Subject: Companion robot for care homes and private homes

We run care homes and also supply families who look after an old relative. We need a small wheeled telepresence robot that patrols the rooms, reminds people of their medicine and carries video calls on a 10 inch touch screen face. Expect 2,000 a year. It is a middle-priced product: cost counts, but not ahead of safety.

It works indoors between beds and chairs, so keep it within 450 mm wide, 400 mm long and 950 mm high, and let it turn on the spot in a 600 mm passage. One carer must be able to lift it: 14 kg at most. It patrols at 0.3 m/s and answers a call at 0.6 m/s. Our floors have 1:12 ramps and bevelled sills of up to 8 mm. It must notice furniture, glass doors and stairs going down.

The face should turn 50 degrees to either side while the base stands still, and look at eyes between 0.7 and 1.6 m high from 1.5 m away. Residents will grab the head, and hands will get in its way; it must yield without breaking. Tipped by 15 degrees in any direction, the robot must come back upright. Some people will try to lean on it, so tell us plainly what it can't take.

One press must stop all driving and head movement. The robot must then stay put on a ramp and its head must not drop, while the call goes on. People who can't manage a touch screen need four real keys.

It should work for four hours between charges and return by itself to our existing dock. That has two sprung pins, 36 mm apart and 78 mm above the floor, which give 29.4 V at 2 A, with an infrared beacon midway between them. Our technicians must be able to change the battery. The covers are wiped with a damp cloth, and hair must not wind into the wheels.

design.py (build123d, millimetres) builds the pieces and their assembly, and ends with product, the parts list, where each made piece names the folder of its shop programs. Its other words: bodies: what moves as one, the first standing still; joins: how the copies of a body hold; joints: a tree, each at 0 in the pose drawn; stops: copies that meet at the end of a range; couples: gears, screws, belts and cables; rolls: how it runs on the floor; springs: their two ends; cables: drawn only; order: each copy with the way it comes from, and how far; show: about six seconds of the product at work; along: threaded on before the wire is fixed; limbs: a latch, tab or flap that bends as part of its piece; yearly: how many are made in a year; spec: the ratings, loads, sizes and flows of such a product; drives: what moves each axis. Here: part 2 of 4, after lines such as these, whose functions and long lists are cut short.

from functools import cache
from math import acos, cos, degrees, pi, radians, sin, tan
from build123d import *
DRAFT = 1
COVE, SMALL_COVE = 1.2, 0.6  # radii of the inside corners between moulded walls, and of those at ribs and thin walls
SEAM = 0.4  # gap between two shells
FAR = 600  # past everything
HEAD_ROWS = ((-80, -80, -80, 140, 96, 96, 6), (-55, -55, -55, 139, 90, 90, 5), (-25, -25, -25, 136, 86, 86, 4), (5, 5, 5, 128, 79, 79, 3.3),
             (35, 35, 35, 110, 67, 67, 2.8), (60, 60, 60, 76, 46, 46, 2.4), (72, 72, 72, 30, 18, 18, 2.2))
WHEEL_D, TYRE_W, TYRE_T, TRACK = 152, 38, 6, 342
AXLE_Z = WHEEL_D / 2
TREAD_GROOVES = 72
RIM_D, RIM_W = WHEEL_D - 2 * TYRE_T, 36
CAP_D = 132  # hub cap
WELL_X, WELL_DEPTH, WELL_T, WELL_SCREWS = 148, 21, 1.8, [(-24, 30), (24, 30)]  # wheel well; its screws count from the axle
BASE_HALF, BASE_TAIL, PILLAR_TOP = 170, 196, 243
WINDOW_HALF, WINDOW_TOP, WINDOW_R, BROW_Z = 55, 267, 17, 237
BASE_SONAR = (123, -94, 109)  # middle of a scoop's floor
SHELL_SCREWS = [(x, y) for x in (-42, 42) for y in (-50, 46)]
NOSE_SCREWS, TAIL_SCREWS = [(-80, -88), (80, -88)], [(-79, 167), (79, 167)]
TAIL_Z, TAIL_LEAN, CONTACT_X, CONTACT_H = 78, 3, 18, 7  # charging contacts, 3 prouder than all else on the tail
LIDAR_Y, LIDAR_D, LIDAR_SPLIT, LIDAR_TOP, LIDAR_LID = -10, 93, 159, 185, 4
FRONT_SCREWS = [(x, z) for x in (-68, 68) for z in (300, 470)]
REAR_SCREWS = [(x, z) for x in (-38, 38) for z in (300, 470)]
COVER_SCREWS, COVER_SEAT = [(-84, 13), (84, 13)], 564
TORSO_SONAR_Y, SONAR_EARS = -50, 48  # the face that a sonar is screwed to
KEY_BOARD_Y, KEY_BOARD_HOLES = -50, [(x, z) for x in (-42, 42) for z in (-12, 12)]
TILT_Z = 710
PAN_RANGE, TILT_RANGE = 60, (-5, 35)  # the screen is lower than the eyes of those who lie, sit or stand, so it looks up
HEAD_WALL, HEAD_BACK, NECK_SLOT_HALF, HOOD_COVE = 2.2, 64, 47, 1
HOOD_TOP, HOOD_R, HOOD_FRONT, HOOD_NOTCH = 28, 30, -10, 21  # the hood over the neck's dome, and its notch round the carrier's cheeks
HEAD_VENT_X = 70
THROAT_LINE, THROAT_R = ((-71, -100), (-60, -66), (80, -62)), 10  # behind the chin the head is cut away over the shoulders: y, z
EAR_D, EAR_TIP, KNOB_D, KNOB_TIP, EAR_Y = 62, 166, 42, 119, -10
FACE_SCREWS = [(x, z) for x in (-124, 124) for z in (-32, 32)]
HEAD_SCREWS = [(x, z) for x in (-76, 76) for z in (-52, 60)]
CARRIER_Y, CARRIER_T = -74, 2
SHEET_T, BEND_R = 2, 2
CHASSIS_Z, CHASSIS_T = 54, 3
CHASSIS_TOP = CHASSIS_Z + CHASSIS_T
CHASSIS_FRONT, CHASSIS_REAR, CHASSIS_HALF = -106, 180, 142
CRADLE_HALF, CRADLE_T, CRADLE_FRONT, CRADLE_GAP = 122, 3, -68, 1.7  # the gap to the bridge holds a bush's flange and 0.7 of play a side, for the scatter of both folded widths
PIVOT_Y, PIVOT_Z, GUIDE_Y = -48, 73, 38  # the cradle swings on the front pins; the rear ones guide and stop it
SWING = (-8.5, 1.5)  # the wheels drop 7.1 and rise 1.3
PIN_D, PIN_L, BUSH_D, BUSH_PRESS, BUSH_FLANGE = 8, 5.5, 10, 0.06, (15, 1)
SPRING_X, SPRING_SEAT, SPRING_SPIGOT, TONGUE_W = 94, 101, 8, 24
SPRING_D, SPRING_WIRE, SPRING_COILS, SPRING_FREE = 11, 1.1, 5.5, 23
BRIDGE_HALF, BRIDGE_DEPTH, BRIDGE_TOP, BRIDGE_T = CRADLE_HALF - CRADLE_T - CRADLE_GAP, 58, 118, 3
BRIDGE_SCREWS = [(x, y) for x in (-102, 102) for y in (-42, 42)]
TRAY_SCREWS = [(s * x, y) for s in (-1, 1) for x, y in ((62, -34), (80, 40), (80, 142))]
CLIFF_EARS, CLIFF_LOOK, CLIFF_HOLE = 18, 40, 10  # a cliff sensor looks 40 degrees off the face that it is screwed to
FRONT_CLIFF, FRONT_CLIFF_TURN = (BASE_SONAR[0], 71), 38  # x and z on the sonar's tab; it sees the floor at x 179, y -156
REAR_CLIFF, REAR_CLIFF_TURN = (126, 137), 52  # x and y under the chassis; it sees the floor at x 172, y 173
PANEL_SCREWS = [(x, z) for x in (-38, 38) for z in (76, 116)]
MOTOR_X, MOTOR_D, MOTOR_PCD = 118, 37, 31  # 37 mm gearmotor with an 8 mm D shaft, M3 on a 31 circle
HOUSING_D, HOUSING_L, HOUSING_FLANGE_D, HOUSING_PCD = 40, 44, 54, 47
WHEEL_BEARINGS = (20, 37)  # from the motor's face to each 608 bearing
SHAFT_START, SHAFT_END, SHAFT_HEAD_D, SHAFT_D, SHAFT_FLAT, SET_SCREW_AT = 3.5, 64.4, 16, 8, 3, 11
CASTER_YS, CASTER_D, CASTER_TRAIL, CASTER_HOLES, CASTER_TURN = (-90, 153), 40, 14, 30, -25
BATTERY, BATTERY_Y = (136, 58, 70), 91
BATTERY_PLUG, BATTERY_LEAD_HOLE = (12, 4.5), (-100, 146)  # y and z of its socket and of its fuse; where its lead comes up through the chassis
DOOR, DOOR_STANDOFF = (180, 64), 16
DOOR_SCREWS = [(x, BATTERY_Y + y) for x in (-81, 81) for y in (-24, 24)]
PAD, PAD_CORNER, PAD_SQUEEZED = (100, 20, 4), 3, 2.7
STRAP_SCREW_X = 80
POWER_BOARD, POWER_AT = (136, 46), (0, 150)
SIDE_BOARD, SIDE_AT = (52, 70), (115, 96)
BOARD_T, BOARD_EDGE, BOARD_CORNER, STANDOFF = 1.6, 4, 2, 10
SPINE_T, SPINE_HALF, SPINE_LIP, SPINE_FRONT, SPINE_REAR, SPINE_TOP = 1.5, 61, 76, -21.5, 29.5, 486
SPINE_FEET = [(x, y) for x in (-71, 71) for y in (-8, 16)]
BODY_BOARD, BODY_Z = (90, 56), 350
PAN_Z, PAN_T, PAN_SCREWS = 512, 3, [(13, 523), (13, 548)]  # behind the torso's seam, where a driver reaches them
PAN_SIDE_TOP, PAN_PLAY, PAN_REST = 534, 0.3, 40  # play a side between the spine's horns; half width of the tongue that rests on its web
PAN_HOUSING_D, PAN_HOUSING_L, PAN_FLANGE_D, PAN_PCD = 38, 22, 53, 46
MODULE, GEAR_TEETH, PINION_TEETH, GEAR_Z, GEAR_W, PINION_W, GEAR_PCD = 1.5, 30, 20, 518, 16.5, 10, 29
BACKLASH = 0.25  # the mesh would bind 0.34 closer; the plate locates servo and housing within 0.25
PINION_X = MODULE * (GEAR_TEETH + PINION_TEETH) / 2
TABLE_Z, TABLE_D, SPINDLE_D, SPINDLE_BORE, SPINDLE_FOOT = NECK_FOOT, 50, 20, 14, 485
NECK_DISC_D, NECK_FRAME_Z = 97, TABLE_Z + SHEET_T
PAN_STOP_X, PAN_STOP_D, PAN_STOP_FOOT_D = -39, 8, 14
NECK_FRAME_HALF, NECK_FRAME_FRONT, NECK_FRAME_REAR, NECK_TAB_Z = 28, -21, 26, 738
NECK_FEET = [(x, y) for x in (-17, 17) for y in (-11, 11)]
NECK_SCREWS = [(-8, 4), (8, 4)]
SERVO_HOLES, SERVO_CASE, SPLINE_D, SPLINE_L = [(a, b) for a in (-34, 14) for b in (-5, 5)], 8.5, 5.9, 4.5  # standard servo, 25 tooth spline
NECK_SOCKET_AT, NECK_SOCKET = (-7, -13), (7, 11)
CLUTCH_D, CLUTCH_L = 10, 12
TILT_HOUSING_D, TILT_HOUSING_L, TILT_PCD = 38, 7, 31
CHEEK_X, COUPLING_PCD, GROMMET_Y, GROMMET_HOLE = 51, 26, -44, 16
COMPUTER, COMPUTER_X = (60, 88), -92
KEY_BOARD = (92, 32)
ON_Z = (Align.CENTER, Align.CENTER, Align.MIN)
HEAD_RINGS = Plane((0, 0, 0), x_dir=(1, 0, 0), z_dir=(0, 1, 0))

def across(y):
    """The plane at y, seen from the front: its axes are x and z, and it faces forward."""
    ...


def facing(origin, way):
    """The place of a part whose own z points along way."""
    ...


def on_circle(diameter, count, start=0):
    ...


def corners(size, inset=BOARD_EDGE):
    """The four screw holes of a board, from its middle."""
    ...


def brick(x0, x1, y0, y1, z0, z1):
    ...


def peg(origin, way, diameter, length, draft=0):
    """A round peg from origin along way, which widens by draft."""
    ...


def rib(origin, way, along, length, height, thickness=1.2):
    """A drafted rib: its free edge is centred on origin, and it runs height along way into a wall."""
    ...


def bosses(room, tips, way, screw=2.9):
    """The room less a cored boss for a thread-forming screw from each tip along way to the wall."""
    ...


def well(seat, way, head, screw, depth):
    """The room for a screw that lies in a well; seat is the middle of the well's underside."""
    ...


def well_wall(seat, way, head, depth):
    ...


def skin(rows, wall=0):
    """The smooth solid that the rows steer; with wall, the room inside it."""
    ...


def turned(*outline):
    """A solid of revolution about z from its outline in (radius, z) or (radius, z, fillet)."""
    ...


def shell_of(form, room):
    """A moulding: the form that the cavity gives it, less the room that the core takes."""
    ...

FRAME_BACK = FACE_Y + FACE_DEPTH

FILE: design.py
@cache
def head_body(wall=0):
    with BuildPart() as body:
        add(HEAD_RINGS * skin(HEAD_ROWS, wall))
        split(bisect_by=across(HEAD_BACK - wall))
        with BuildSketch(Plane.YZ) as throat:
            Polygon(*THROAT_LINE[::-1], (THROAT_LINE[2][0], THROAT_LINE[0][1]), align=None)
            fillet(throat.vertices().sort_by_distance(THROAT_LINE[1])[0], THROAT_R)
            if wall:
                offset(amount=wall, kind=Kind.INTERSECTION)
        extrude(amount=FAR, both=True, mode=Mode.SUBTRACT)
        if wall > 0:
            fillet(body.edges(Select.NEW), COVE)
    return body.part


EAR_SEAT, KNOB_SEAT = 128, 80  # the floors of the pockets under the ears and the knob
CAP_SEATS = [((-EAR_SEAT, EAR_Y, 0), (-1, 0, 0)), ((EAR_SEAT, EAR_Y, 0), (1, 0, 0)), ((0, EAR_Y, KNOB_SEAT), (0, 0, 1))]


def cap_pocket(seat, way):
    """A flat pocket with a screw hole, which runs out toward the back of the head."""
    with BuildPart() as pocket:
        with BuildSketch(Plane(seat, x_dir=(0, 1, 0), z_dir=way)), Locations((7, 0)):
            RectangleRounded(26, 11, 2)
        extrude(amount=14, taper=-2)
        add(peg(Vector(seat) - Vector(way) * 5, way, 4.6, 6))
    return pocket.part


def cap_pocket_wall(seat, way):
    middle = Vector(seat) + Vector(way) * (10 - HEAD_WALL + 0.09) - Vector(0, 8.3, 0)
    return rib(middle, (0, 1, 0), way, 20, 40, 15.6)


def neck_slot(grow, *steps):
    """The slot in which the neck swings, grown all round; each step is a y, and it widens from the hood's front backward."""
    with BuildPart() as slot:
        for y in steps:
            more = grow + max(y - HOOD_FRONT, 0) * tan(radians(0.6))
            with BuildSketch(across(y)), Locations((0, HOOD_TOP - 100)):
                RectangleRounded(2 * (NECK_SLOT_HALF + more), 2 * (100 + more), HOOD_R + more)
        loft(ruled=True)
    return slot.part


def neck_hood():
    """Lines the slot. Its lip runs 2.3 mm off the neck's dome, whose centre is on the tilt axis, so that no gap there opens or closes."""
    block = neck_slot(HEAD_WALL, HOOD_FRONT, HEAD_BACK + 5)
    with BuildPart() as hood:
        add(block)
        Sphere(NECK_SLOT_HALF - 0.1, rotation=(0, 0, -90), mode=Mode.SUBTRACT)
        with BuildSketch(Plane.YZ):
            Polygon((HOOD_NOTCH, -HOOD_NOTCH), (HOOD_NOTCH, 50), (HOOD_FRONT - 1, 50), (HOOD_FRONT - 1, -HOOD_NOTCH - 2), align=None)
        extrude(amount=FAR, both=True, mode=Mode.SUBTRACT)
    return hood.part


@cache
def head_shell_form():
    with BuildPart() as form:
        add(head_body())
        add([part for x, z in HEAD_SCREWS for part in well((x, CARRIER_Y + CARRIER_T, z), (0, 1, 0), 8, 3, 140)], mode=Mode.SUBTRACT)
        add(neck_slot(0, -100, HOOD_FRONT, HEAD_BACK + 5), mode=Mode.SUBTRACT)
        with BuildSketch(across(35)), Locations((-HEAD_VENT_X, 0), (HEAD_VENT_X, 0)), GridLocations(1, 7, 1, 4):  # vents
            SlotOverall(28, 2.6)
        extrude(amount=-35, taper=-0.6, mode=Mode.SUBTRACT)
        add([cap_pocket(*seat) for seat in CAP_SEATS], mode=Mode.SUBTRACT)
    return form.part


@cache
def head_shell_room():
    with BuildPart() as room:
        add(head_body(HEAD_WALL))
        add(neck_hood(), mode=Mode.SUBTRACT)
        fillet([e for e in room.edges(Select.NEW) if e.center().Y > HOOD_FRONT + 1], HOOD_COVE)
        add([cap_pocket_wall(*seat) for seat in CAP_SEATS], mode=Mode.SUBTRACT)
        add([well_wall((x, CARRIER_Y + CARRIER_T, z), (0, 1, 0), 8, 140) for x, z in HEAD_SCREWS], mode=Mode.SUBTRACT)
        fillet(room.edges(Select.NEW), SMALL_COVE)
        add(brick(-FAR, FAR, -200, FRAME_BACK + SEAM / 2, -FAR, FAR))
    return room.part


def make_head_shell():
    return shell_of(head_shell_form(), head_shell_room())


def dome(diameter, tip, wall=0):
    """A round-ended cap along z, with its tip at that height."""
    r = diameter / 2 - wall
    with BuildPart() as body:
        with BuildSketch(Plane.XZ):
            with BuildLine():
                crown = CenterArc((0, tip - diameter / 2), r, DRAFT, 90 - DRAFT)
                Polyline(crown @ 1, (0, tip - 70), (r + 0.8, tip - 70), crown @ 0)
            make_face()
        revolve(axis=Axis.Z)
    return body.part


EAR_PLACE, KNOB_PLACE = facing((0, EAR_Y, 0), (1, 0, 0)), Pos(0, EAR_Y, 0)


def cap_room(place, diameter, tip, seat):
    """The hollow of an ear or the knob, whose rim lies on the head; its boss stands on the floor of the head's pocket."""
    with BuildPart() as room:
        add(place * dome(diameter, tip, 2))
        add(head_body(-0.05))
    return bosses(room.part, [(place * Pos(0, 0, seat)).position], place.z_axis.direction, 4.2)


def ear_form():
    return EAR_PLACE * dome(EAR_D, EAR_TIP)


def ear_room():
    return cap_room(EAR_PLACE, EAR_D, EAR_TIP, EAR_SEAT)


def make_ear():
    return shell_of(ear_form(), ear_room())


def crown_knob_form():
    return KNOB_PLACE * dome(KNOB_D, KNOB_TIP)


def crown_knob_room():
    return cap_room(KNOB_PLACE, KNOB_D, KNOB_TIP, KNOB_SEAT)


def make_crown_knob():
    return shell_of(crown_knob_form(), crown_knob_room())


# ---------------------------------------------------------------- wheels, about their middle; z points outward
HUB_NOSE, WEB_Z = MOTOR_X + HOUSING_L - TRACK / 2, 10
CAP_SEAT = WEB_Z + 1.9  # the hub ends here, 0.5 beyond the shaft, so that the screw clamps only steel: washer, hub, inner rings and spacer
HUB_D, HUB_END_D, HUB_GROOVE, HUB_WALL = 14, 11.6, (-0.5, 2.5), 3
HUB_OUTSIDE = [(HUB_END_D / 2, HUB_NOSE), (HUB_END_D / 2, HUB_NOSE + 1), (HUB_D / 2, HUB_NOSE + 1), (HUB_D / 2, HUB_GROOVE[0]), (HUB_END_D / 2, HUB_GROOVE[0]), (HUB_END_D / 2, HUB_GROOVE[1]),
               (HUB_D / 2, HUB_GROOVE[1]), (HUB_D / 2, WEB_Z), (HUB_END_D / 2, WEB_Z), (HUB_END_D / 2, CAP_SEAT)]
WHEEL_WASHER = (4.3, 16, 1.5)
WHEEL_COVE, CAP_BEVEL = 1.5, 0.6  # where the web meets rim and boss; the bevel on the cap's foot clears it


def flatted_bore(play):
    """The outline round an 8 mm D shaft, 7 over its flat, which faces +x."""
    with BuildSketch() as bore:
        Circle(SHAFT_D / 2 + play)
        with Locations((SHAFT_FLAT + play, 0)):
            Rectangle(5, 10, align=(Align.MIN, Align.CENTER), mode=Mode.SUBTRACT)
    return bore.sketch


HUB_BORE, MOTOR_BORE = flatted_bore(0.02), Rot(0, 0, 90) * flatted_bore(0.01)


def make_wheel_hub():
    """A steel insert with a D bore. The wheel is moulded onto its two knurled lands and into the groove between them."""
    with BuildPart() as hub:
        add(turned((0, HUB_NOSE + SHAFT_D / 2 + 0.4), (SHAFT_D / 2 + 0.4, HUB_NOSE), *HUB_OUTSIDE, (0, CAP_SEAT)))
        extrude(Pos(0, 0, HUB_NOSE) * HUB_BORE, CAP_SEAT - HUB_NOSE, mode=Mode.SUBTRACT)
    return hub.part


@cache
def make_wheel():
    r, half, boss = RIM_D / 2, RIM_W / 2, HUB_D / 2 + HUB_WALL
    with BuildPart() as wheel:
        add(turned((0, HUB_NOSE + 1), (boss - 0.3, HUB_NOSE + 1), (boss, WEB_Z - 3, WHEEL_COVE), (r - 3.1, WEB_Z - 3, WHEEL_COVE), (r - 2.7, -half), (r - 0.3, -half), (r, -1.5), (r + 1.2, -1.3),
                   (r + 1.2, 1.3), (r, 1.5), (r - 0.3, half), (r - 2.9, half), (r - 3.1, WEB_Z, WHEEL_COVE), (0, WEB_Z)))
        add([rib((x, y, -5), (0, 0, 1), (x, y, 0), r - 8.5, WEB_Z + 3, 1.7) for x, y in on_circle(r + 4.5, 8, 22.5)])
        add(turned((0, HUB_NOSE), *HUB_OUTSIDE, (0, CAP_SEAT)), mode=Mode.SUBTRACT)
    return wheel.part


def tyre_body():
    """The tyre as a full disc, with its shoulders and fine cross grooves."""
    r, half = WHEEL_D / 2, TYRE_W / 2
    with BuildPart() as body:
        with BuildSketch(Plane.XZ) as section:
            Polygon((0, -half), (r - 0.4, -half), (r, 0), (r - 0.4, half), (0, half), align=None)
            fillet([v for v in section.vertices() if v.X > 1 and abs(v.Y) > 1], 3)
        revolve(axis=Axis.Z)
        with BuildSketch(Plane.XY.offset(-half)), PolarLocations(r, TREAD_GROOVES, 180 / TREAD_GROOVES):
            Rectangle(2, 1.2)
        extrude(amount=TYRE_W, mode=Mode.SUBTRACT)
    return body.part


def make_tyre():
    r, half = RIM_D / 2, RIM_W / 2
    with BuildPart() as tyre:
        add(tyre_body())
        add(turned((0, -half - 2), (r - 0.6, -half - 2), (r - 0.3, -half), (r, -1.5), (r + 1.2, -1.3), (r + 1.2, 1.3), (r, 1.5), (r - 0.3, half), (r - 0.6, half + 2), (0, half + 2)), mode=Mode.SUBTRACT)
    return tyre.part


def make_hub_cap():
    """Lies round the hub's end, under the washer's rim."""
    r, top, hole, cup = CAP_D / 2, TYRE_W / 2 + 4, HUB_END_D / 2 + 0.1, WHEEL_WASHER[1] / 2 + 0.5
    with BuildPart() as cap:
        with BuildSketch(Plane.XZ) as section:
            with BuildLine():
                middle = Polyline((cup + 0.3, top), (cup, CAP_SEAT), (hole, CAP_SEAT), (hole, WEB_Z), (cup + 1.8, WEB_Z), (cup + 2.1, top - 2))
                RadiusArc(middle @ 1, (r - 2.1, top - 7.4), 380)
                Polyline((r - 2.1, top - 7.4), (r - 1.9, WEB_Z), (r - CAP_BEVEL, WEB_Z), (r, WEB_Z + CAP_BEVEL), (r - 0.2, top - 5.7))
                RadiusArc((r - 0.2, top - 5.7), middle @ 0, -382)
            make_face()
            for corner, radius in ((middle @ 1, COVE), ((r - 2.1, top - 7.4), COVE), ((cup, CAP_SEAT), cup - WHEEL_WASHER[1] / 2)):
                fillet(section.vertices().sort_by_distance(corner)[0], radius)
        revolve(axis=Axis.Z)
    return cap.part


# ---------------------------------------------------------------- turned pieces, all
WHEEL_SEAT, PAN_SEAT, TILT_SEAT = ((outside - 0.01) / 2 for outside in (22, 32, 24))  # radii that grip a 608, a 6804 and a 6802 bearing
HOUSING_FLANGE = (CRADLE_HALF - MOTOR_X, CRADLE_HALF - MOTOR_X + 4)
HOUSING_OUTSIDE = [(19.5, 0), (19.97, 0.5), (19.97, HOUSING_FLANGE[0]), (HOUSING_FLANGE_D / 2, HOUSING_FLANGE[0]), (HOUSING_FLANGE_D / 2, HOUSING_FLANGE[1]),
                   (HOUSING_D / 2, HOUSING_FLANGE[1]), (HOUSING_D / 2, HOUSING_L - 0.5), (HOUSING_D / 2 - 0.5, HOUSING_L)]
HOUSING_INSIDE = [(11.5, 0), (WHEEL_SEAT, 0.5), (WHEEL_SEAT, WHEEL_BEARINGS[0] + 7), (9.5, WHEEL_BEARINGS[0] + 7), (9.5, WHEEL_BEARINGS[1]), (WHEEL_SEAT, WHEEL_BEARINGS[1]),
                  (WHEEL_SEAT, HOUSING_L - 0.5), (11.5, HOUSING_L)]
MOTOR_SCREW_SEAT = 25


def make_wheel_housing():
    """Holds two 608 bearings and centres the motor's pilot."""
    with BuildPart() as housing:
        add(turned(*HOUSING_OUTSIDE, *HOUSING_INSIDE[::-1]))
        add([peg((x, y, HOUSING_FLANGE[0]), (0, 0, 1), 3.4, 4) for x, y in on_circle(HOUSING_PCD, 4, 45)], mode=Mode.SUBTRACT)
        with Locations(Plane.XY.offset(HOUSING_L)), Locations(*on_circle(MOTOR_PCD, 4, 45)):
            CounterBoreHole(1.7, 3, HOUSING_L - MOTOR_SCREW_SEAT)
        add(peg((0, 0, SET_SCREW_AT), (0, 1, 0), 5.5, 25), mode=Mode.SUBTRACT)  # for the set screw's key
    return housing.part


def drilled(diameter, mouth, depth):
    """The room that a drill leaves along z from mouth; a negative depth goes down."""
    point = (depth > 0 or -1) * diameter / 2 / tan(radians(59))
    return turned((0, mouth), (diameter / 2, mouth), (diameter / 2, mouth + depth), (0, mouth + depth + point))


SHAFT_OUTSIDE = [(SHAFT_HEAD_D / 2 - 0.5, SHAFT_START), (SHAFT_HEAD_D / 2, SHAFT_START + 0.5), (SHAFT_HEAD_D / 2, WHEEL_BEARINGS[0] - 1), (5.5, WHEEL_BEARINGS[0] - 1),
                 (5.5, WHEEL_BEARINGS[0]), (SHAFT_D / 2, WHEEL_BEARINGS[0]), (SHAFT_D / 2, SHAFT_END - 0.5), (SHAFT_D / 2 - 0.5, SHAFT_END)]
SHAFT_SOCKET, SHAFT_FLAT_FROM, END_THREAD = 12, HOUSING_L + 0.2, 11
SOCKET_MOUTH = SHAFT_D + 1.6
SOCKET_PILOT, SOCKET_OFF, SOCKET_CHIPS = 6.8, -0.5, 0.8  # the hole that the broach follows: off centre, and deeper for the chips


def make_wheel_shaft():
    """Its D socket takes the motor's torque over 10 mm of flat, with 50 MPa at the rated torque and 130 at the peak; the set screw only takes up the play."""
    with BuildPart() as shaft:
        add(turned((0, SHAFT_START + SOCKET_MOUTH / 2), (SOCKET_MOUTH / 2, SHAFT_START), *SHAFT_OUTSIDE, (0, SHAFT_END)))
        extrude(Pos(0, 0, SHAFT_START) * MOTOR_BORE, SHAFT_SOCKET, mode=Mode.SUBTRACT)
        add(Pos(0, SOCKET_OFF) * drilled(SOCKET_PILOT, SHAFT_START, SHAFT_SOCKET + SOCKET_CHIPS), mode=Mode.SUBTRACT)
        add([peg((0, 0, SHAFT_END), (0, 0, -1), 4, END_THREAD), drilled(3.3, SHAFT_END, -END_THREAD - 2)], mode=Mode.SUBTRACT)
        add(peg((0, 0, SET_SCREW_AT), (0, 1, 0), 4, 10), mode=Mode.SUBTRACT)
        add(brick(SHAFT_FLAT, 5, -5, 5, SHAFT_FLAT_FROM, SHAFT_END), mode=Mode.SUBTRACT)
    return shaft.part


SPRING_FITTED = BRIDGE_TOP - BRIDGE_T - SPRING_SEAT


def make_axle_spring():
    """The room that its coils take."""
    with BuildPart() as spring:
        Cylinder(SPRING_D / 2, SPRING_FITTED, align=ON_Z)
        Cylinder(SPRING_D / 2 - SPRING_WIRE, SPRING_FITTED, align=ON_Z, mode=Mode.SUBTRACT)
    return spring.part


PAN_HOUSING_OUTSIDE = [(PAN_HOUSING_D / 2 - 0.5, 0), (PAN_HOUSING_D / 2, 0.5), (PAN_HOUSING_D / 2, PAN_HOUSING_L - 3), (PAN_FLANGE_D / 2, PAN_HOUSING_L - 3), (PAN_FLANGE_D / 2, PAN_HOUSING_L)]
PAN_HOUSING_INSIDE = [(16.5, 0), (PAN_SEAT, 0.5), (PAN_SEAT, 7), (14.5, 7), (14.5, PAN_HOUSING_L - 7), (PAN_SEAT, PAN_HOUSING_L - 7), (PAN_SEAT, PAN_HOUSING_L - 0.5), (16.5, PAN_HOUSING_L)]
PAN_HOUSING_Z = PAN_Z + 3 - PAN_HOUSING_L


def make_pan_housing():
    """Holds two 6804 bearings."""
    with BuildPart() as housing:
        add(turned(*PAN_HOUSING_OUTSIDE, *PAN_HOUSING_INSIDE[::-1]))
        add([peg((x, y, PAN_HOUSING_L), (0, 0, -1), 3.4, 3) for x, y in on_circle(PAN_PCD, 4, 45)], mode=Mode.SUBTRACT)
    return housing.part


SPINDLE_L, SPINDLE_SEAT, TABLE_T = TABLE_Z - SPINDLE_FOOT, PAN_Z + 3 - SPINDLE_FOOT, TABLE_Z - GEAR_Z - GEAR_W
SPINDLE_OUTSIDE = [(SPINDLE_D / 2 - 0.5, 0), (SPINDLE_D / 2, 0.5), (SPINDLE_D / 2, SPINDLE_SEAT), (11.5, SPINDLE_SEAT), (11.5, SPINDLE_L - TABLE_T), (TABLE_D / 2, SPINDLE_L - TABLE_T), (TABLE_D / 2, SPINDLE_L)]
SPINDLE_INSIDE = [(SPINDLE_BORE / 2 + 1, 0), (SPINDLE_BORE / 2, 1), (SPINDLE_BORE / 2, SPINDLE_L - 1), (SPINDLE_BORE / 2 + 1, SPINDLE_L)]


def make_pan_spindle():
    """The hollow turntable under the neck."""
    with BuildPart() as spindle:
        add(turned(*SPINDLE_OUTSIDE, *SPINDLE_INSIDE[::-1]))
        add([peg((x, y, SPINDLE_L), (0, 0, -1), 4, TABLE_T) for x, y in NECK_FEET], mode=Mode.SUBTRACT)
        add([peg((x, y, SPINDLE_L), (0, 0, -1), 3, TABLE_T) for x, y in on_circle(GEAR_PCD, 4)], mode=Mode.SUBTRACT)
    return spindle.part


COLLAR_D, COLLAR_L, COLLAR_SCREW_Z = 30, PAN_HOUSING_Z - SPINDLE_FOOT, 3.7
COLLAR_OUTSIDE = [(COLLAR_D / 2 - 0.5, 0), (COLLAR_D / 2, 0.5), (COLLAR_D / 2, COLLAR_L - 0.6), (11.5, COLLAR_L - 0.6), (11.5, COLLAR_L)]
COLLAR_INSIDE = [(SPINDLE_D / 2 + 0.02, 0), (SPINDLE_D / 2 + 0.02, COLLAR_L - 0.4), (SPINDLE_D / 2 + 0.42, COLLAR_L)]


def make_spindle_collar():
    with BuildPart() as collar:
        add(turned(*COLLAR_OUTSIDE, *COLLAR_INSIDE[::-1]))
        add(peg((0, 0, COLLAR_SCREW_Z), (0, -1, 0), 4, COLLAR_D), mode=Mode.SUBTRACT)
    return collar.part


PAN_STOP_L, PAN_STOP_THREAD = NECK_FRAME_Z + 1.5 - PAN_Z, 10
PAN_STOP_OUTSIDE = [(PAN_STOP_FOOT_D / 2, 0), (PAN_STOP_FOOT_D / 2, PAN_STOP_L - 9), (PAN_STOP_D / 2, PAN_STOP_L - 6), (PAN_STOP_D / 2, PAN_STOP_L - 0.8), (PAN_STOP_D / 2 - 0.8, PAN_STOP_L)]


def make_pan_stop():
    """Stands on the pan plate, in the neck disc's slot. A knock of 10 N m on the head puts 260 N on its tip."""
    with BuildPart() as post:
        add(turned((0, 0), *PAN_STOP_OUTSIDE, (0, PAN_STOP_L)))
        add([peg((0, 0, 0), (0, 0, 1), 5, PAN_STOP_THREAD), drilled(4.2, 0, PAN_STOP_THREAD + 2)], mode=Mode.SUBTRACT)
    return post.part


TILT_SCREWS = on_circle(TILT_PCD, 4, 45)
TILT_HOUSING_OUTSIDE = [(9.65, -1.5), (9.95, -1.2), (9.95, 0), (TILT_HOUSING_D / 2, 0), (TILT_HOUSING_D / 2, TILT_HOUSING_L - 0.3), (TILT_HOUSING_D / 2 - 0.3, TILT_HOUSING_L)]
TILT_HOUSING_INSIDE = [(8, -1.5), (8, 1.2), (10.8, 1.2), (10.8, TILT_HOUSING_L - 5), (TILT_SEAT, TILT_HOUSING_L - 5), (TILT_SEAT, TILT_HOUSING_L - 0.4), (12.4, TILT_HOUSING_L)]

def make_tilt_housing():
    """Holds one 6802 bearing; on the driven side its bore centres the motor's pilot."""
    with BuildPart() as housing:
        add(turned(*TILT_HOUSING_OUTSIDE, *TILT_HOUSING_INSIDE[::-1]))
        add([peg((x, y, 0), (0, 0, 1), 3.4, TILT_HOUSING_L) for x, y in TILT_SCREWS], mode=Mode.SUBTRACT)
    return housing.part


TILT_BEARING_X, TILT_MOTOR_X = NECK_FRAME_HALF + TILT_HOUSING_L - 5, NECK_FRAME_HALF - SHEET_T
SPLINE_ROOT = SPLINE_D - 0.5
SPLINE_OUTLINE = [p for pair in zip(on_circle(SPLINE_D, 25), on_circle(SPLINE_ROOT, 25, 7.2)) for p in pair]
COUPLING_NOSE, COUPLING_END, COUPLING_BORE = TILT_BEARING_X - 1, CHEEK_X + 3, 8
CLUTCH_X, RING_D = COUPLING_NOSE + 1, CLUTCH_D + 1
CLUTCH_SEAT = [(COUPLING_BORE / 2, CLUTCH_X + CLUTCH_L), (RING_D / 2, CLUTCH_X + CLUTCH_L), (RING_D / 2, CLUTCH_X), (RING_D / 2 + 0.5, COUPLING_NOSE)]
CLUTCH_OUTSIDE = [(CLUTCH_D / 2 - 0.3, 0), (CLUTCH_D / 2, 0.3), (CLUTCH_D / 2, CLUTCH_L - 1), (CLUTCH_D / 2 - 0.4, CLUTCH_L)]
JOURNAL_D = 14.97  # 15 f7: it slides into its 6802 bearing by hand, since no anvil gets behind that in the closed neck
# The journal, with a flange for the head's cheek; z counts from the neck's axis.
COUPLING_OUTSIDE = [(7, COUPLING_NOSE), (JOURNAL_D / 2, COUPLING_NOSE + 0.5), (JOURNAL_D / 2, TILT_BEARING_X + 5), (8.6, TILT_BEARING_X + 5), (8.6, CHEEK_X - 3), (8.75, CHEEK_X - 2.5), (8.75, CHEEK_X),
                    (17, CHEEK_X), (17, COUPLING_END - 0.5), (16.5, COUPLING_END)]


def spline(z0, z1):
    """A servo's 25 tooth output spline."""
    return Solid.extrude(Face(Wire.make_polygon([(x, y, z0) for x, y in SPLINE_OUTLINE])), (0, 0, z1 - z0))


def coupling(*inside):
    with BuildPart() as body:
        add(turned(*inside, *COUPLING_OUTSIDE, (COUPLING_BORE / 2 + 1, COUPLING_END), (COUPLING_BORE / 2, COUPLING_END - 1)))
        add([peg((x, y, CHEEK_X), (0, 0, 1), 3.4, 3) for x, y in on_circle(COUPLING_PCD, 3)], mode=Mode.SUBTRACT)
    return body.part


TILT_STOP_T, DOG_HALF = 3, 35  # the plate that ends the tilt, and half the angle of each dog that turns in it
DOG_ROOT, DOG_END = TILT_MOTOR_X + 1, TILT_MOTOR_X - TILT_STOP_T - 0.5


def wedges(middle, half, z0, z1):
    """Two opposite wedges about z, which begin 3 off the axis; each spans the angle half to both sides of its middle."""
    spans = [[radians(middle + turn + end * half) for end in (-1, 1)] for turn in (0, 180)]
    return [Solid.extrude(Face(Wire.make_polygon([(r * cos(turn), r * sin(turn), z0) for r, turn in ((3, a), (20, a), (20, b), (3, b))])), (0, 0, z1 - z0)) for a, b in spans]


def make_idle_coupling():
    """Its two dogs turn in the tilt stop. They stand askew, so that the stop can be the same from both sides."""
    with BuildPart() as body:
        add(coupling((COUPLING_BORE / 2, DOG_END), (7, DOG_END)))
        add(wedges(90 - sum(TILT_RANGE) / 2, 90 - DOG_HALF, DOG_END - 1, DOG_ROOT), mode=Mode.SUBTRACT)
    return body.part


def make_drive_coupling():
    """Its bore takes the tolerance ring, in which the clutch hub slips when the head is forced."""
    return coupling(*CLUTCH_SEAT)


def clutch_bore():
    """Slides on the tilt motor's 6 mm shaft, 5.5 over its flat."""
    with BuildSketch() as bore:
        Circle(3.03)
        with Locations((0, 2.52)):
            Rectangle(8, 2, align=(Align.CENTER, Align.MIN), mode=Mode.SUBTRACT)
    return bore.sketch


def make_clutch_hub():
    bore = clutch_bore()
    with BuildPart() as hub:
        add(turned((0, 0), *CLUTCH_OUTSIDE, (0, CLUTCH_L)))
        extrude(bore, CLUTCH_L, mode=Mode.SUBTRACT)
    return hub.part


CONTACT_OUTSIDE = [(1.5, -12), (2, -11.5), (2, -1.5), (1.5, -1.5), (1.5, 0), (7, 0), (7, CONTACT_H - 1), (6, CONTACT_H)]


def make_charging_contact():
    return turned((0, -12), *CONTACT_OUTSIDE, (0, CONTACT_H))


# ---------------------------------------------------------------- gears and pads, all
def gear_outline(teeth):
    """Involute teeth of 20 degrees; the first points along x. Each flank is drawn as one arc"""
    pitch_r = MODULE * teeth / 2
    base_r, root_r, tip_r = pitch_r * cos(radians(20)), pitch_r - 1.25 * MODULE, pitch_r + MODULE

    def half_angle(r):
        roll = acos(min(base_r / r, 1))
        return (pi * MODULE - BACKLASH) / (4 * pitch_r) + tan(radians(20)) - radians(20) - tan(roll) + roll

    def at(r, turn):
        return Vector(r * cos(turn), r * sin(turn))

    edges, radii = [], (root_r, pitch_r, tip_r)
    for k in range(teeth):
        turn, step = 2 * pi * k / teeth, 2 * pi / teeth
        edges += [Edge.make_three_point_arc(*[at(r, turn + side * half_angle(r)) for r in radii]) for side in (-1, 1)]
        edges.append(Edge.make_line(at(tip_r, turn - half_angle(tip_r)), at(tip_r, turn + half_angle(tip_r))))
        edges.append(Edge.make_line(at(root_r, turn + half_angle(root_r)), at(root_r, turn + step - half_angle(root_r))))
    return Face(Wire(edges))


GEAR_WEB = 2.5
GEAR_INSIDE = [(GEAR_PCD / 2 + 3.3, 0), (GEAR_PCD / 2 + 3.3, GEAR_W - GEAR_WEB), (11.55, GEAR_W - GEAR_WEB), (11.55, GEAR_W)]


def make_pan_gear():
    with BuildPart() as gear:
        extrude(gear_outline(GEAR_TEETH), GEAR_W, dir=(0, 0, 1))
        add(turned((0, 0), *GEAR_INSIDE, (0, GEAR_W)), mode=Mode.SUBTRACT)
        add([peg((x, y, 0), (0, 0, 1), 3.4, GEAR_W) for x, y in on_circle(GEAR_PCD, 4)], mode=Mode.SUBTRACT)
    return gear.part


PINION_SOCKET, PINION_SEAT, PINION_WASHER = PAN_Z - PAN_T + SERVO_CASE + SPLINE_L - GEAR_Z, 0.9, (3.2, 15, 0.8)
PINION_HUB_L = PINION_SEAT + PINION_W + 0.1
PINION_HUB_OUTSIDE = [(PINION_WASHER[1] / 2, 0), (PINION_WASHER[1] / 2, PINION_SEAT), (CLUTCH_D / 2, PINION_SEAT), (CLUTCH_D / 2, PINION_HUB_L - 0.5), (CLUTCH_D / 2 - 0.3, PINION_HUB_L)]
PINION_INSIDE = [(RING_D / 2 + 0.4, 0), (RING_D / 2, 0.8), (RING_D / 2, PINION_W)]


def make_pinion_hub():
    """Sits on the servo's spline. The pinion slips on it, between flange and washer, when the head is forced or meets a hand."""
    with BuildPart() as hub:
        add(turned((PINION_WASHER[0] / 2, 0), *PINION_HUB_OUTSIDE, (PINION_WASHER[0] / 2, PINION_HUB_L)))
        add(spline(0, PINION_SOCKET), mode=Mode.SUBTRACT)
    return hub.part


def make_pan_pinion():
    with BuildPart() as pinion:
        extrude(gear_outline(PINION_TEETH), PINION_W, dir=(0, 0, 1))
        add(turned((0, 0), *PINION_INSIDE, (0, PINION_W)), mode=Mode.SUBTRACT)
    return pinion.part


def make_foam_pad():
    with BuildPart() as pad:
        with BuildSketch():
            RectangleRounded(*PAD[:2], PAD_CORNER)
        extrude(amount=PAD[2])
    return pad.part


# ---------------------------------------------------------------- folded sheet, all
X, Y, Z = Vector(1, 0, 0), Vector(0, 1, 0), Vector(0, 0, 1)
CLINCH_HOLE = {3: 4.2, 4: 5.4, 5: 6.4}  # self-clinching nuts; an M3 standoff takes the same hole as the M3 nut
DOOR_STANDOFF_D = 7.1  # self-clinching standoff M4
CLEAR_HOLE = {3: 3.4, 4: 4.5, 5: 5.5}


def bend(centre, u, v, along, t, r):
    """A square bend about the line from centre along a vector; it turns from direction u to direction v."""
    centre, mid = Vector(centre), (u + v).normalized()
    arcs = [Edge.make_three_point_arc(centre + u * k, centre + mid * k, centre + v * k) for k in (r, r + t)]
    ends = [Edge.make_line(centre + w * r, centre + w * (r + t)) for w in (u, v)]
    return Solid.extrude(Face(Wire([*arcs, *ends])), along)


def leaf(plane, t, outline, holes=(), slots=()):
    """One flat of a folded piece, t thick from the plane. outline: corners (u, v) or (u, v, radius); holes: (centres, diameter); slots: (centres, width, height, radius)."""
    with BuildPart() as flat:
        with BuildSketch(plane) as sketch:
            Polygon(*[p[:2] for p in outline], align=None)
            for u, v, radius in [p for p in outline if len(p) == 3]:
                fillet(sketch.vertices().sort_by_distance((u, v, 0))[0], radius)
            for centres, diameter in holes:
                with Locations(*centres):
                    Circle(diameter / 2, mode=Mode.SUBTRACT)
            for centres, width, height, radius in slots:
                with Locations(*centres):
                    RectangleRounded(width, height, radius, mode=Mode.SUBTRACT)
        extrude(amount=t, dir=plane.z_dir)
    return flat.part


def stop_slot(plane, centre, radius, start, end, pin, t, play=0.5):
    """A curved slot through a flat, with play on each side of a pin; the pin meets its ends at the angles start and end."""
    short = degrees(play / radius)
    with BuildPart() as slot:
        with BuildSketch(plane):
            with BuildLine(mode=Mode.PRIVATE):
                path = CenterArc(centre, radius, start + short, end - start - 2 * short)
            SlotArc(path, pin + 2 * play)
        extrude(amount=t, dir=plane.z_dir)
    return slot.part


def both_sides(right):
    """An outline from its right half."""
    return [*right, *[(-p[0], *p[1:]) for p in right[::-1]]]


def on_right(points):
    return [p for p in points if p[0] > 0]


def folded(middle, right):
    """A piece that is the same on both sides, from its middle and what hangs on its right."""
    with BuildPart() as piece:
        add([*middle, *right, *[part.mirror(Plane.YZ) for part in right]])
    return piece.part


SONAR_BACK = BASE_SONAR[1] + 19
CHASSIS_STANDOFFS = [(POWER_AT[0] + x, POWER_AT[1] + y) for x, y in corners(POWER_BOARD)] + [(side * SIDE_AT[0] + x, SIDE_AT[1] + y) for side in (-1, 1) for x, y in corners(SIDE_BOARD)]
STRAP_SCREWS = [(side * STRAP_SCREW_X, BATTERY_Y) for side in (-1, 1)]
CASTER_SCREWS = corners((CASTER_HOLES, CASTER_HOLES), 0)
CASTER_NUTS = [(a, y + b) for y in CASTER_YS for a, b in CASTER_SCREWS]
REAR_CLIFFS = [(side * REAR_CLIFF[0], REAR_CLIFF[1]) for side in (-1, 1)]
REAR_CLIFF_SCREWS = [(side * (REAR_CLIFF[0] + x), REAR_CLIFF[1] + y) for side in (-1, 1) for x, y in on_circle(CLIFF_EARS, 2, -REAR_CLIFF_TURN)]
FRONT_CLIFF_SCREWS = [(FRONT_CLIFF[0] + x, FRONT_CLIFF[1] + z) for x, z in on_circle(CLIFF_EARS, 2, FRONT_CLIFF_TURN)]
SPRINGS, CRADLE_PINS = [(side * SPRING_X, 0) for side in (-1, 1)], [(PIVOT_Y, PIVOT_Z), (GUIDE_Y, PIVOT_Z)]


def make_chassis():
    """The floor plate, with a tab for each side of the centre panel and one for each sonar and front cliff sensor. Both casters are bolted to it; the battery passes through it, and the motors dip into its notches."""
    t = r = CHASSIS_T
    (x, _, z), tab = BASE_SONAR, 13
    front, sonar, rise = CHASSIS_FRONT + t + r, SONAR_BACK + t + r, CHASSIS_TOP + r
    notch = [(CHASSIS_HALF, BRIDGE_DEPTH, 2), (BRIDGE_HALF - 2, BRIDGE_DEPTH, 4), (BRIDGE_HALF - 2, 17, 2), (MOTOR_X - MOTOR_L - 2, 17, 4)]
    outline = [(22, CASTER_YS[0] - 22, 5), (22, front + 4, 2), (27, front + 4, 2), (28, front), (48, front), (60, front + 4), (x - tab - 4, sonar + 3), (x - tab, sonar), (x + tab, sonar), (CHASSIS_HALF, sonar + 4, 2),
               *[(a, -b, c) for a, b, c in notch], *notch[::-1], (CHASSIS_HALF, 137, 4), (110, 162, 10), (76, CHASSIS_REAR, 20)]
    holes = [(BRIDGE_SCREWS, CLEAR_HOLE[5]), (TRAY_SCREWS + STRAP_SCREWS + CASTER_NUTS, CLINCH_HOLE[4]), (CHASSIS_STANDOFFS, CLINCH_HOLE[3]), (DOOR_SCREWS, DOOR_STANDOFF_D),
             (REAR_CLIFFS, CLIFF_HOLE), (REAR_CLIFF_SCREWS, 3), (TAIL_SCREWS, CLEAR_HOLE[4]), ([BATTERY_LEAD_HOLE], 20)]
    slots = [([(0, BATTERY_Y)], BATTERY[0] + 5, BATTERY[1] + 5, 8)]
    plate = leaf(Plane.XY.offset(CHASSIS_Z), t, both_sides(outline), holes, slots)
    top, ears = PANEL_SCREWS[-1][1] + 7, [(x, z + end * SONAR_EARS / 2) for end in (-1, 1)]
    return folded([plate], [
        bend((28, front, rise), -Z, -Y, X * 20, t, r),
        leaf(across(CHASSIS_FRONT + t), t, [(28, rise), (48, rise), (48, top, 5), (28, top, 5)], [(on_right(PANEL_SCREWS), 4)]),
        bend((x - tab, sonar, rise), -Z, -Y, X * 2 * tab, t, r),
        leaf(across(SONAR_BACK + t), t, [(x - tab, rise), (x + tab, rise), (x + tab, ears[1][1] + 5, 12), (x - tab, ears[1][1] + 5, 12)], [(ears + FRONT_CLIFF_SCREWS, 3), ([FRONT_CLIFF], CLIFF_HOLE)])])


DOOR_TOP = CHASSIS_TOP - DOOR_STANDOFF


def make_battery_door():
    """Carries the battery, flush with the belly."""
    outline = both_sides([(DOOR[0] / 2, BATTERY_Y + end * DOOR[1] / 2, 6) for end in (-1, 1)])
    return leaf(Plane.XY.offset(DOOR_TOP - CHASSIS_T), CHASSIS_T, outline, [(DOOR_SCREWS, CLEAR_HOLE[4])])


LIDAR_SCREWS = [(x, LIDAR_Y + y) for x, y in on_circle(70, 3, 90)]


def make_axle_bridge():
    """Straddles the motors, and carries the cradle's pins and springs, the lidar and the spine; two ears hold the base shell's nose."""
    t, r, d = BRIDGE_T, BRIDGE_T, BRIDGE_DEPTH
    edge, shoulder, heel, foot = BRIDGE_HALF - t - r, BRIDGE_TOP - t - r, CHASSIS_TOP + t + r, HOUSING_D / 2 + 2
    x, y = NOSE_SCREWS[1]
    outline = [(x - 16, -d, 4), (x - 9, y - 7, 6), (x + 9, y - 7, 6), (x + 16, -d, 4), (edge, -d), (edge, d)]
    holes = [(LIDAR_SCREWS, CLEAR_HOLE[3]), (SHELL_SCREWS, 3), (NOSE_SCREWS, 4), (SPINE_FEET, CLEAR_HOLE[5]), (SPRINGS, DOOR_STANDOFF_D), ([(0, LIDAR_Y)], 44)]
    top = leaf(Plane.XY.offset(BRIDGE_TOP - t), t, both_sides(outline), holes)
    side = [(foot, AXLE_Z + foot, 6), (foot, heel), (d, heel), (d, shoulder)]  # the housing screws' tips swing in the corners of its notch
    right = [bend((edge, -d, shoulder), Z, X, Y * 2 * d, t, r),
             leaf(Plane.YZ.offset(BRIDGE_HALF - t), t, both_sides(side), [(CRADLE_PINS, CLINCH_HOLE[4]), ([(a, AXLE_Z + b) for a, b in WELL_SCREWS], 3)])]
    for x, y in on_right(BRIDGE_SCREWS):
        end = 1 if y > 0 else -1
        toe = [(edge, end * foot), (x - 8, end * foot, 3), (x - 8, end * d, 3), (edge, end * d)]
        right += [bend((edge, end * foot, heel), X, -Z, Y * end * (d - foot), t, r), leaf(Plane.XY.offset(CHASSIS_TOP), t, toe, [([(x, y)], CLINCH_HOLE[5])])]
    return folded([top], right)


def make_axle_cradle():
    """A trailing arm for both wheel drives. Its web keeps them level with each other, and the springs press on its two tongues."""
    t = r = CRADLE_T
    edge, back, rise, low, high = CRADLE_HALF - t - r, CRADLE_FRONT + t + r, SPRING_SEAT - t - r, PIVOT_Z + 2, PIVOT_Z + 32
    inner, outer, rim = SPRING_X - TONGUE_W / 2, SPRING_X + TONGUE_W / 2, HOUSING_D / 2 + 6
    web = [(outer, low - 5, 4), (edge - 3, low), (edge, low), (edge, high), (outer + 4, high, 2), (outer + 4, rise - 3, 1.5), (outer, rise - 3, 1.5), (outer, rise), (inner, rise), (inner - 3, rise - 3)]
    cheek = [(back, low), (back + 4, low - 3), (back + 4, PIVOT_Z - 10, 8), (-rim - 4, PIVOT_Z - 10, 4), (-14, AXLE_Z - rim, 8), (14, AXLE_Z - rim, 8), (rim + 2, PIVOT_Z - 12, 4), (GUIDE_Y + 10, PIVOT_Z - 12, 8),
             (GUIDE_Y + 10, rise, 8), (rim + 2, rise, 4), (10, AXLE_Z + rim, 8), (-10, AXLE_Z + rim, 8), (-rim - 2, rise, 4), (PIVOT_Y + 6, high, 4), (back, high)]
    holes = [([(0, AXLE_Z)], HOUSING_D + 0.2), ([(a, AXLE_Z + b) for a, b in on_circle(HOUSING_PCD, 4, 45)], 3), (CRADLE_PINS[:1], BUSH_D)]
    inside = Plane.YZ.offset(CRADLE_HALF - t)
    guide = stop_slot(inside, CRADLE_PINS[0], GUIDE_Y - PIVOT_Y, -SWING[1], -SWING[0], BUSH_D + BUSH_PRESS, t)
    return folded([leaf(across(CRADLE_FRONT + t), t, both_sides(web))], [
        bend((edge, back, low), -Y, X, Z * (high - low), t, r),
        leaf(inside, t, cheek, holes) - guide,
        bend((inner, back, rise), -Y, Z, X * TONGUE_W, t, r),
        leaf(Plane.XY.offset(SPRING_SEAT - t), t, [(inner, back), (outer, back), (outer, 10, 8), (inner, 10, 8)], [(SPRINGS[1:], DOOR_STANDOFF_D)])])


BATTERY_Z = DOOR_TOP + PAD_SQUEEZED
STRAP_Z = BATTERY_Z + BATTERY[2] + PAD_SQUEEZED


def make_battery_strap():
    """The door presses the battery up into it, between a stop in front and one behind; about the battery's middle."""
    t = r = SPINE_T
    leg, stop, half = BATTERY[0] / 2 + 0.5, BATTERY[1] / 2 + 0.3, 15
    top = [(10, r - stop), (10, -half, 3), (leg - r, -half), (leg - r, half), (10, half, 3), (10, stop - r)]
    middle = [leaf(Plane.XY.offset(STRAP_Z), t, both_sides(top))]
    for end in (-1, 1):
        middle += [bend((-10, end * (stop - r), STRAP_Z - r), Z, Y * end, X * 20, t, r),
                   leaf(across(end * (stop + t / 2) + t / 2), t, both_sides([(10, STRAP_Z - 15, 3), (10, STRAP_Z - r)]))]
    heel, toe = CHASSIS_TOP + t + r, STRAP_SCREW_X + 7
    return folded(middle, [
        bend((leg - r, -half, STRAP_Z - r), Z, X, Y * 2 * half, t, r),
        leaf(Plane.YZ.offset(leg), t, both_sides([(half, heel), (half, STRAP_Z - r)])),
        bend((leg + t + r, -half, heel), -X, -Z, Y * 2 * half, t, r),
        leaf(Plane.XY.offset(CHASSIS_TOP), t, [(leg + t + r, -half), (toe, -half, 4), (toe, half, 4), (leg + t + r, half)], [([(STRAP_SCREW_X, 0)], CLEAR_HOLE[4])])])


BODY_STANDOFFS = [(x, BODY_Z + z) for x, z in corners(BODY_BOARD)]
WEB_WINDOW_Z = 420


def make_spine():
    """A hat section whose two legs stand in the pillars; its web holds the window arch down and the pan plate up, and its free horns spring in against that plate."""
    t = r = SPINE_T
    web, back, front = SPINE_HALF - t - r, SPINE_REAR - t - r, SPINE_FRONT + t + r
    fork, heel, lip_top, arch = PILLAR_TOP + 3, BRIDGE_TOP + t + r, SPINE_TOP, BROW_Z + 2.1
    outline = [(38, arch, 2), (42, fork, 2), (web, fork), (web, SPINE_TOP), (PAN_REST, SPINE_TOP, 4), (PAN_REST, PAN_Z - PAN_T, 2)]
    holes = [(REAR_SCREWS, CLINCH_HOLE[4]), (BODY_STANDOFFS, CLINCH_HOLE[3]), ([(0, 288), (0, BODY_Z)], 40)]
    middle = leaf(across(SPINE_REAR), t, both_sides(outline), holes, [([(0, WEB_WINDOW_Z)], 92, 64, 12)])
    foot, horn = (front + 3, back - 3), PAN_SCREWS[-1][1] + 7
    side = [(foot[0], heel), (foot[1], heel), (back - 1.5, heel + 4), (back - 1.5, fork - 3), (back, fork), (back, SPINE_TOP), (back - 2, SPINE_TOP + 3), (back - 2, horn, 5), (3, horn, 5),
            (front + 1.5, PAN_Z, 6), (front + 1.5, lip_top + 3), (front, lip_top), (front, heel + 4)]
    return folded([middle], [
        bend((web, back, fork), Y, X, Z * (SPINE_TOP - fork), t, r),
        leaf(Plane.YZ.offset(SPINE_HALF - t), t, side, [(PAN_SCREWS, CLEAR_HOLE[4]), ([((front + back) / 2, z) for z in range(330, 490, 36)], 22)]),
        bend((SPINE_HALF + r, front, heel + 4), -X, -Y, Z * (lip_top - heel - 4), t, r),
        leaf(across(SPINE_FRONT + t), t, [(SPINE_HALF + r, heel + 4), (SPINE_LIP, heel + 4, 3), (SPINE_LIP, lip_top, 3), (SPINE_HALF + r, lip_top)], [(on_right(FRONT_SCREWS), 4)]),
        bend((SPINE_HALF + r, foot[0], heel), -X, -Z, Y * (foot[1] - foot[0]), t, r),
        leaf(Plane.XY.offset(BRIDGE_TOP), t, [(SPINE_HALF + r, foot[0]), (SPINE_LIP + 2.5, foot[0], 3), (SPINE_LIP + 2.5, foot[1], 3), (SPINE_HALF + r, foot[1])], [(on_right(SPINE_FEET), CLINCH_HOLE[5])])])


PAN_SERVO_SCREWS = [(PINION_X + b, a) for a, b in SERVO_HOLES]


def make_pan_plate():
    """Carries the pan bearing, the servo under a window that locates its case, and the shoulder cover on two ears. Four screws free it with the whole neck and head."""
    t = r = PAN_T
    outer = SPINE_HALF - SPINE_T - PAN_PLAY
    edge, rise, ear, (x, y) = outer - t - r, PAN_Z + r, COVER_SEAT - t - r, COVER_SCREWS[1]
    holes = [([(0, 0)], PAN_HOUSING_D + 0.15), (on_circle(PAN_PCD, 4, 45) + PAN_SERVO_SCREWS, 3), ([(PAN_STOP_X, 0)], 5.2)]
    outline = [(edge - 1, -40, 5), (edge - 1, -19), (edge, -16), (edge, 26), (PAN_REST, 26, 2), (PAN_REST, SPINE_REAR + 3, 3)]
    plate = leaf(Plane.XY.offset(PAN_Z - t), t, both_sides(outline), holes, [([(PINION_X, -10)], 20.15, 40.6, 1)])
    side = [(-16, rise), (26, rise), (26, PAN_SIDE_TOP), (y + 10, PAN_SIDE_TOP + 6), (y + 10, ear), (y - 10, ear), (y - 10, PAN_SIDE_TOP, 4), (-16, PAN_SIDE_TOP, 4)]
    return folded([plate], [
        bend((edge, -16, rise), -Z, X, Y * 42, t, r),
        leaf(Plane.YZ.offset(outer - t), t, side, [(PAN_SCREWS, CLINCH_HOLE[4])]),
        bend((outer + r, y - 10, ear), -X, Z, Y * 20, t, r),
        leaf(Plane.XY.offset(COVER_SEAT - t), t, [(outer + r, y - 10), (x + 7, y - 10, 5), (x + 7, y + 10, 5), (outer + r, y + 10)], [([(x, y)], 4)])])


def make_neck_disc():
    """Lies between turntable and neck frame, and centres the neck cover's foot; its slot ends the pan, and the laser enters on its flat."""
    with BuildPart() as disc:
        with BuildSketch():
            Circle(NECK_DISC_D / 2)
            with Locations((0, -0.5)):
                Rectangle(FAR, NECK_DISC_D, mode=Mode.INTERSECT)
            Circle(SPINDLE_BORE, mode=Mode.SUBTRACT)  # twice the spindle's bore, so that no cable reaches its edge
            with Locations(*NECK_FEET):
                Circle(CLEAR_HOLE[4] / 2, mode=Mode.SUBTRACT)
        extrude(amount=SHEET_T)
        add(stop_slot(Plane.XY, (0, 0), -PAN_STOP_X, 180 - PAN_RANGE, 180 + PAN_RANGE, PAN_STOP_D, SHEET_T), mode=Mode.SUBTRACT)
    return disc.part


def make_neck_frame():
    """A channel on the turntable; its two sides carry the tilt bearings and the tilt motor, and its top tab the socket for the head."""
    t, r = SHEET_T, BEND_R
    web, back, heel, top = NECK_FRAME_HALF - t - r, NECK_FRAME_REAR - t - r, NECK_FRAME_Z + t + r, TILT_Z + 21
    outline = [(web, heel + 3), (web, TILT_Z + 4), (14, TILT_Z + 14, 6), (14, NECK_TAB_Z - t - r)]
    middle = [leaf(across(NECK_FRAME_REAR), t, both_sides(outline), [([(0, z) for z in (580, 620, 660)], 24)]),
              bend((-14, back, NECK_TAB_Z - t - r), Y, Z, X * 28, t, r),
              leaf(Plane.XY.offset(NECK_TAB_Z - t), t, both_sides([(14, -23, 3), (14, back)]), [(NECK_SCREWS, CLINCH_HOLE[3])], [([NECK_SOCKET_AT], NECK_SOCKET[0] + 0.3, NECK_SOCKET[1] + 0.3, 0.4)])]
    side = [(-18, heel), (18, heel), (back, heel + 3), (back, TILT_Z + 4), (back - 2, TILT_Z + 7), (back - 2, top, 12), (NECK_FRAME_FRONT, top, 16), (NECK_FRAME_FRONT, heel + 3)]
    holes = [([(0, TILT_Z)], 20.1), ([(y, TILT_Z + z) for y, z in TILT_SCREWS], CLEAR_HOLE[3])]
    return folded(middle, [
        bend((web, back, heel + 3), Y, X, Z * (TILT_Z + 1 - heel), t, r),
        leaf(Plane.YZ.offset(NECK_FRAME_HALF - t), t, side, holes),
        bend((web, -18, heel), X, -Z, Y * 36, t, r),
        leaf(Plane.XY.offset(NECK_FRAME_Z), t, [(10, -18, 3), (web, -18), (web, 18), (10, 18, 3)], [(on_right(NECK_FEET), CLEAR_HOLE[4])])])


def make_tilt_stop():
    """Takes the left tilt housing's screws inside the neck frame; its two teeth meet the idle coupling's dogs at both ends of the tilt."""
    teeth = wedges(90, 90 - DOG_HALF - (TILT_RANGE[1] - TILT_RANGE[0]) / 2, -1, TILT_STOP_T + 1)
    with BuildPart() as stop:
        add(leaf(Plane.XY, TILT_STOP_T, both_sides([(15, -15, 3), (15, 15, 3)]), [(TILT_SCREWS, 3)]))
        add(peg((0, 0, 0), (0, 0, 1), 15, TILT_STOP_T) - teeth, mode=Mode.SUBTRACT)
    return stop.part


COMPUTER_SCREWS = [(COMPUTER_X + x, z) for x, z in corners(COMPUTER)]


def make_head_carrier():
    """Carries the face and the computer, and hangs on the couplings by its two cheeks."""
    t, r, half = CARRIER_T, BEND_R, 19
    root, back = CHEEK_X - t - r, CARRIER_Y + t
    wing = [(root, half), (root - 3, half, 1), (root - 3, half + 2.5, 1), (130, half + 2.5, 2), (130, 46, 6), (90, 68, 6), (60, 68, 4), (50, 62, 4)]
    outline = [*[(p[0], -p[1], *p[2:]) for p in wing[::-1]], *wing]
    plate = leaf(across(back), t, both_sides(outline), [(FACE_SCREWS, CLEAR_HOLE[3]), (HEAD_SCREWS + COMPUTER_SCREWS, CLINCH_HOLE[3])], [([(0, 0)], 50, 24, 8)])
    cheek = [(back + r, -half), (half, -half, half - 1), (half, half, half - 1), (back + r, half)]
    return folded([plate], [
        bend((root, back + r, -half), -Y, X, Z * 2 * half, t, r),
        leaf(Plane.YZ.offset(CHEEK_X - t), t, cheek, [([(0, 0)], 17.7), (on_circle(COUPLING_PCD, 3), CLINCH_HOLE[3]), ([(GROMMET_Y, 0)], GROMMET_HOLE)])])


# ---------------------------------------------------------------- circuit boards, bare
def bare_board(size, holes):
    return leaf(Plane.XY, BOARD_T, both_sides([(size[0] / 2, end * size[1] / 2, BOARD_CORNER) for end in (-1, 1)]), [(holes, 3.2)])


def make_power_board():
    return bare_board(POWER_BOARD, corners(POWER_BOARD))


def make_drive_board():
    return bare_board(SIDE_BOARD, corners(SIDE_BOARD))


def make_body_board():
    return bare_board(BODY_BOARD, corners(BODY_BOARD))


def make_key_board():
    return bare_board(KEY_BOARD, KEY_BOARD_HOLES)


# ---------------------------------------------------------------- bought units
def socket(x, y, z, width, depth=5, height=6):
    """A keyed socket that stands on z."""
    with BuildPart() as shroud:
        add(brick(x - width / 2, x + width / 2, y - depth / 2, y + depth / 2, z, z + height))
        add([brick(x - width / 2 + 0.7, x + width / 2 - 0.7, y - depth / 2 + 0.7, y + depth / 2 - 0.7, z + height - 1.5, z + height), brick(x - 1, x + 1, y, y + depth, z + height - 1.5, z + height)], mode=Mode.SUBTRACT)
    return shroud.part


MOTOR_L, MOTOR_SOCKET, BRAKE_AT = 98, 6, 82


def make_wheel_motor():
    """37 mm gearmotor with its brake and encoder; z = 0 is the mounting face."""
    r = MOTOR_D / 2
    with BuildPart() as motor:
        add(turned((SHAFT_D / 2 + 0.05, 2), (10.6, 2), (10.97, 1.6), (10.97, 0), (r, 0), (r, -32), (r - 1, -32), (r - 1, 6 - BRAKE_AT), (r, 6 - BRAKE_AT), (r, -6 - BRAKE_AT), (r - 2.5, -6 - BRAKE_AT),
                   (r - 2.5, -MOTOR_L), (0, -MOTOR_L), (0, -8), (SHAFT_D / 2 + 0.05, -8)))
        add([peg((x, y, 0), (0, 0, -1), 3, 7) for x, y in on_circle(MOTOR_PCD, 4, 45)], mode=Mode.SUBTRACT)
        add(Rot(180, 0, 0) * socket(0, -MOTOR_SOCKET, MOTOR_L, 14, 5, 4))
    return motor.part


def motor_shaft(diameter, flat):
    """A gearmotor's D shaft; its flat lies so far from the axis."""
    r = diameter / 2 - 0.01
    with BuildPart() as shaft:
        add(turned((0, -7.9), (r, -7.9), (r, 14.6), (r - 0.4, 15), (0, 15)))
        add(brick(-r, r, flat, diameter, 4, 15), mode=Mode.SUBTRACT)
    return shaft.part


def make_wheel_motor_shaft():
    return motor_shaft(SHAFT_D, SHAFT_FLAT)


TILT_GEARBOX, TILT_MOTOR_L = 25, 72
WORM_WHEEL_D, WORM_WHEEL_W = 20, 10


def worm_wheel(play=0):
    """The wheel on the tilt motor's shaft, shut in the middle of its gearbox; without teeth."""
    return peg((0, 0, -(TILT_GEARBOX + WORM_WHEEL_W + play) / 2), (0, 0, 1), WORM_WHEEL_D + play, WORM_WHEEL_W + play)


def make_tilt_motor():
    """Worm gearmotor with a 46 x 32 gearbox and an encoder; z = 0 is the mounting face, and the motor hangs along -y."""
    middle = -TILT_GEARBOX / 2
    with BuildPart() as motor:
        add(leaf(Plane.XY.offset(-TILT_GEARBOX), TILT_GEARBOX, both_sides([(16, -30, 2), (16, 16, 4)])))
        add([turned((0, 0), (7.97, 0), (7.97, 2.2), (7.7, 2.5), (0, 2.5)), peg((0, -30, middle), (0, -1, 0), 24, 31), peg((0, -30, middle), (0, -1, 0), 21, TILT_MOTOR_L - 30)])
        add(facing((0, -TILT_MOTOR_L, middle), (0, -1, 0)) * socket(0, 0, 0, 11, 4, 4))
        add([worm_wheel(0.2), peg((0, 0, -8), (0, 0, 1), 6.1, 11), *[peg((x, y, 0), (0, 0, -1), 3, 9) for x, y in TILT_SCREWS]], mode=Mode.SUBTRACT)
    return motor.part


def make_tilt_motor_shaft():
    with BuildPart() as shaft:
        add([motor_shaft(6, 2.5), worm_wheel()])
    return shaft.part


def make_neck_socket():
    """Snaps into the neck frame's tab; z = 0 is the tab's top."""
    a, b = (size / 2 for size in NECK_SOCKET)
    with BuildPart() as body:
        add([Rot(0, 0, 90) * socket(0, 0, -8, *NECK_SOCKET[::-1], 18), brick(-a - 1, a + 1, -b - 1, b + 1, 0, 1.5)])
        add(leaf(Plane.YZ.offset(-1.5), 3, both_sides([(b, -SHEET_T - 3), (b + 0.5, -SHEET_T - 0.4), (b + 0.5, -SHEET_T)])))
    return body.part


def make_caster_plate():
    with BuildPart() as plate:
        add(leaf(Plane.XY.offset(CHASSIS_Z - 3), 3, both_sides([(21, -21, 4), (21, 21, 4)]), [(CASTER_SCREWS, CLEAR_HOLE[4])]))
        add(peg((0, 0, CHASSIS_Z - 3), (0, 0, -1), 30, 3.5))
        add(peg((0, 0, CHASSIS_Z - 7), (0, 0, 1), 10.1, 6), mode=Mode.SUBTRACT)
    return plate.part
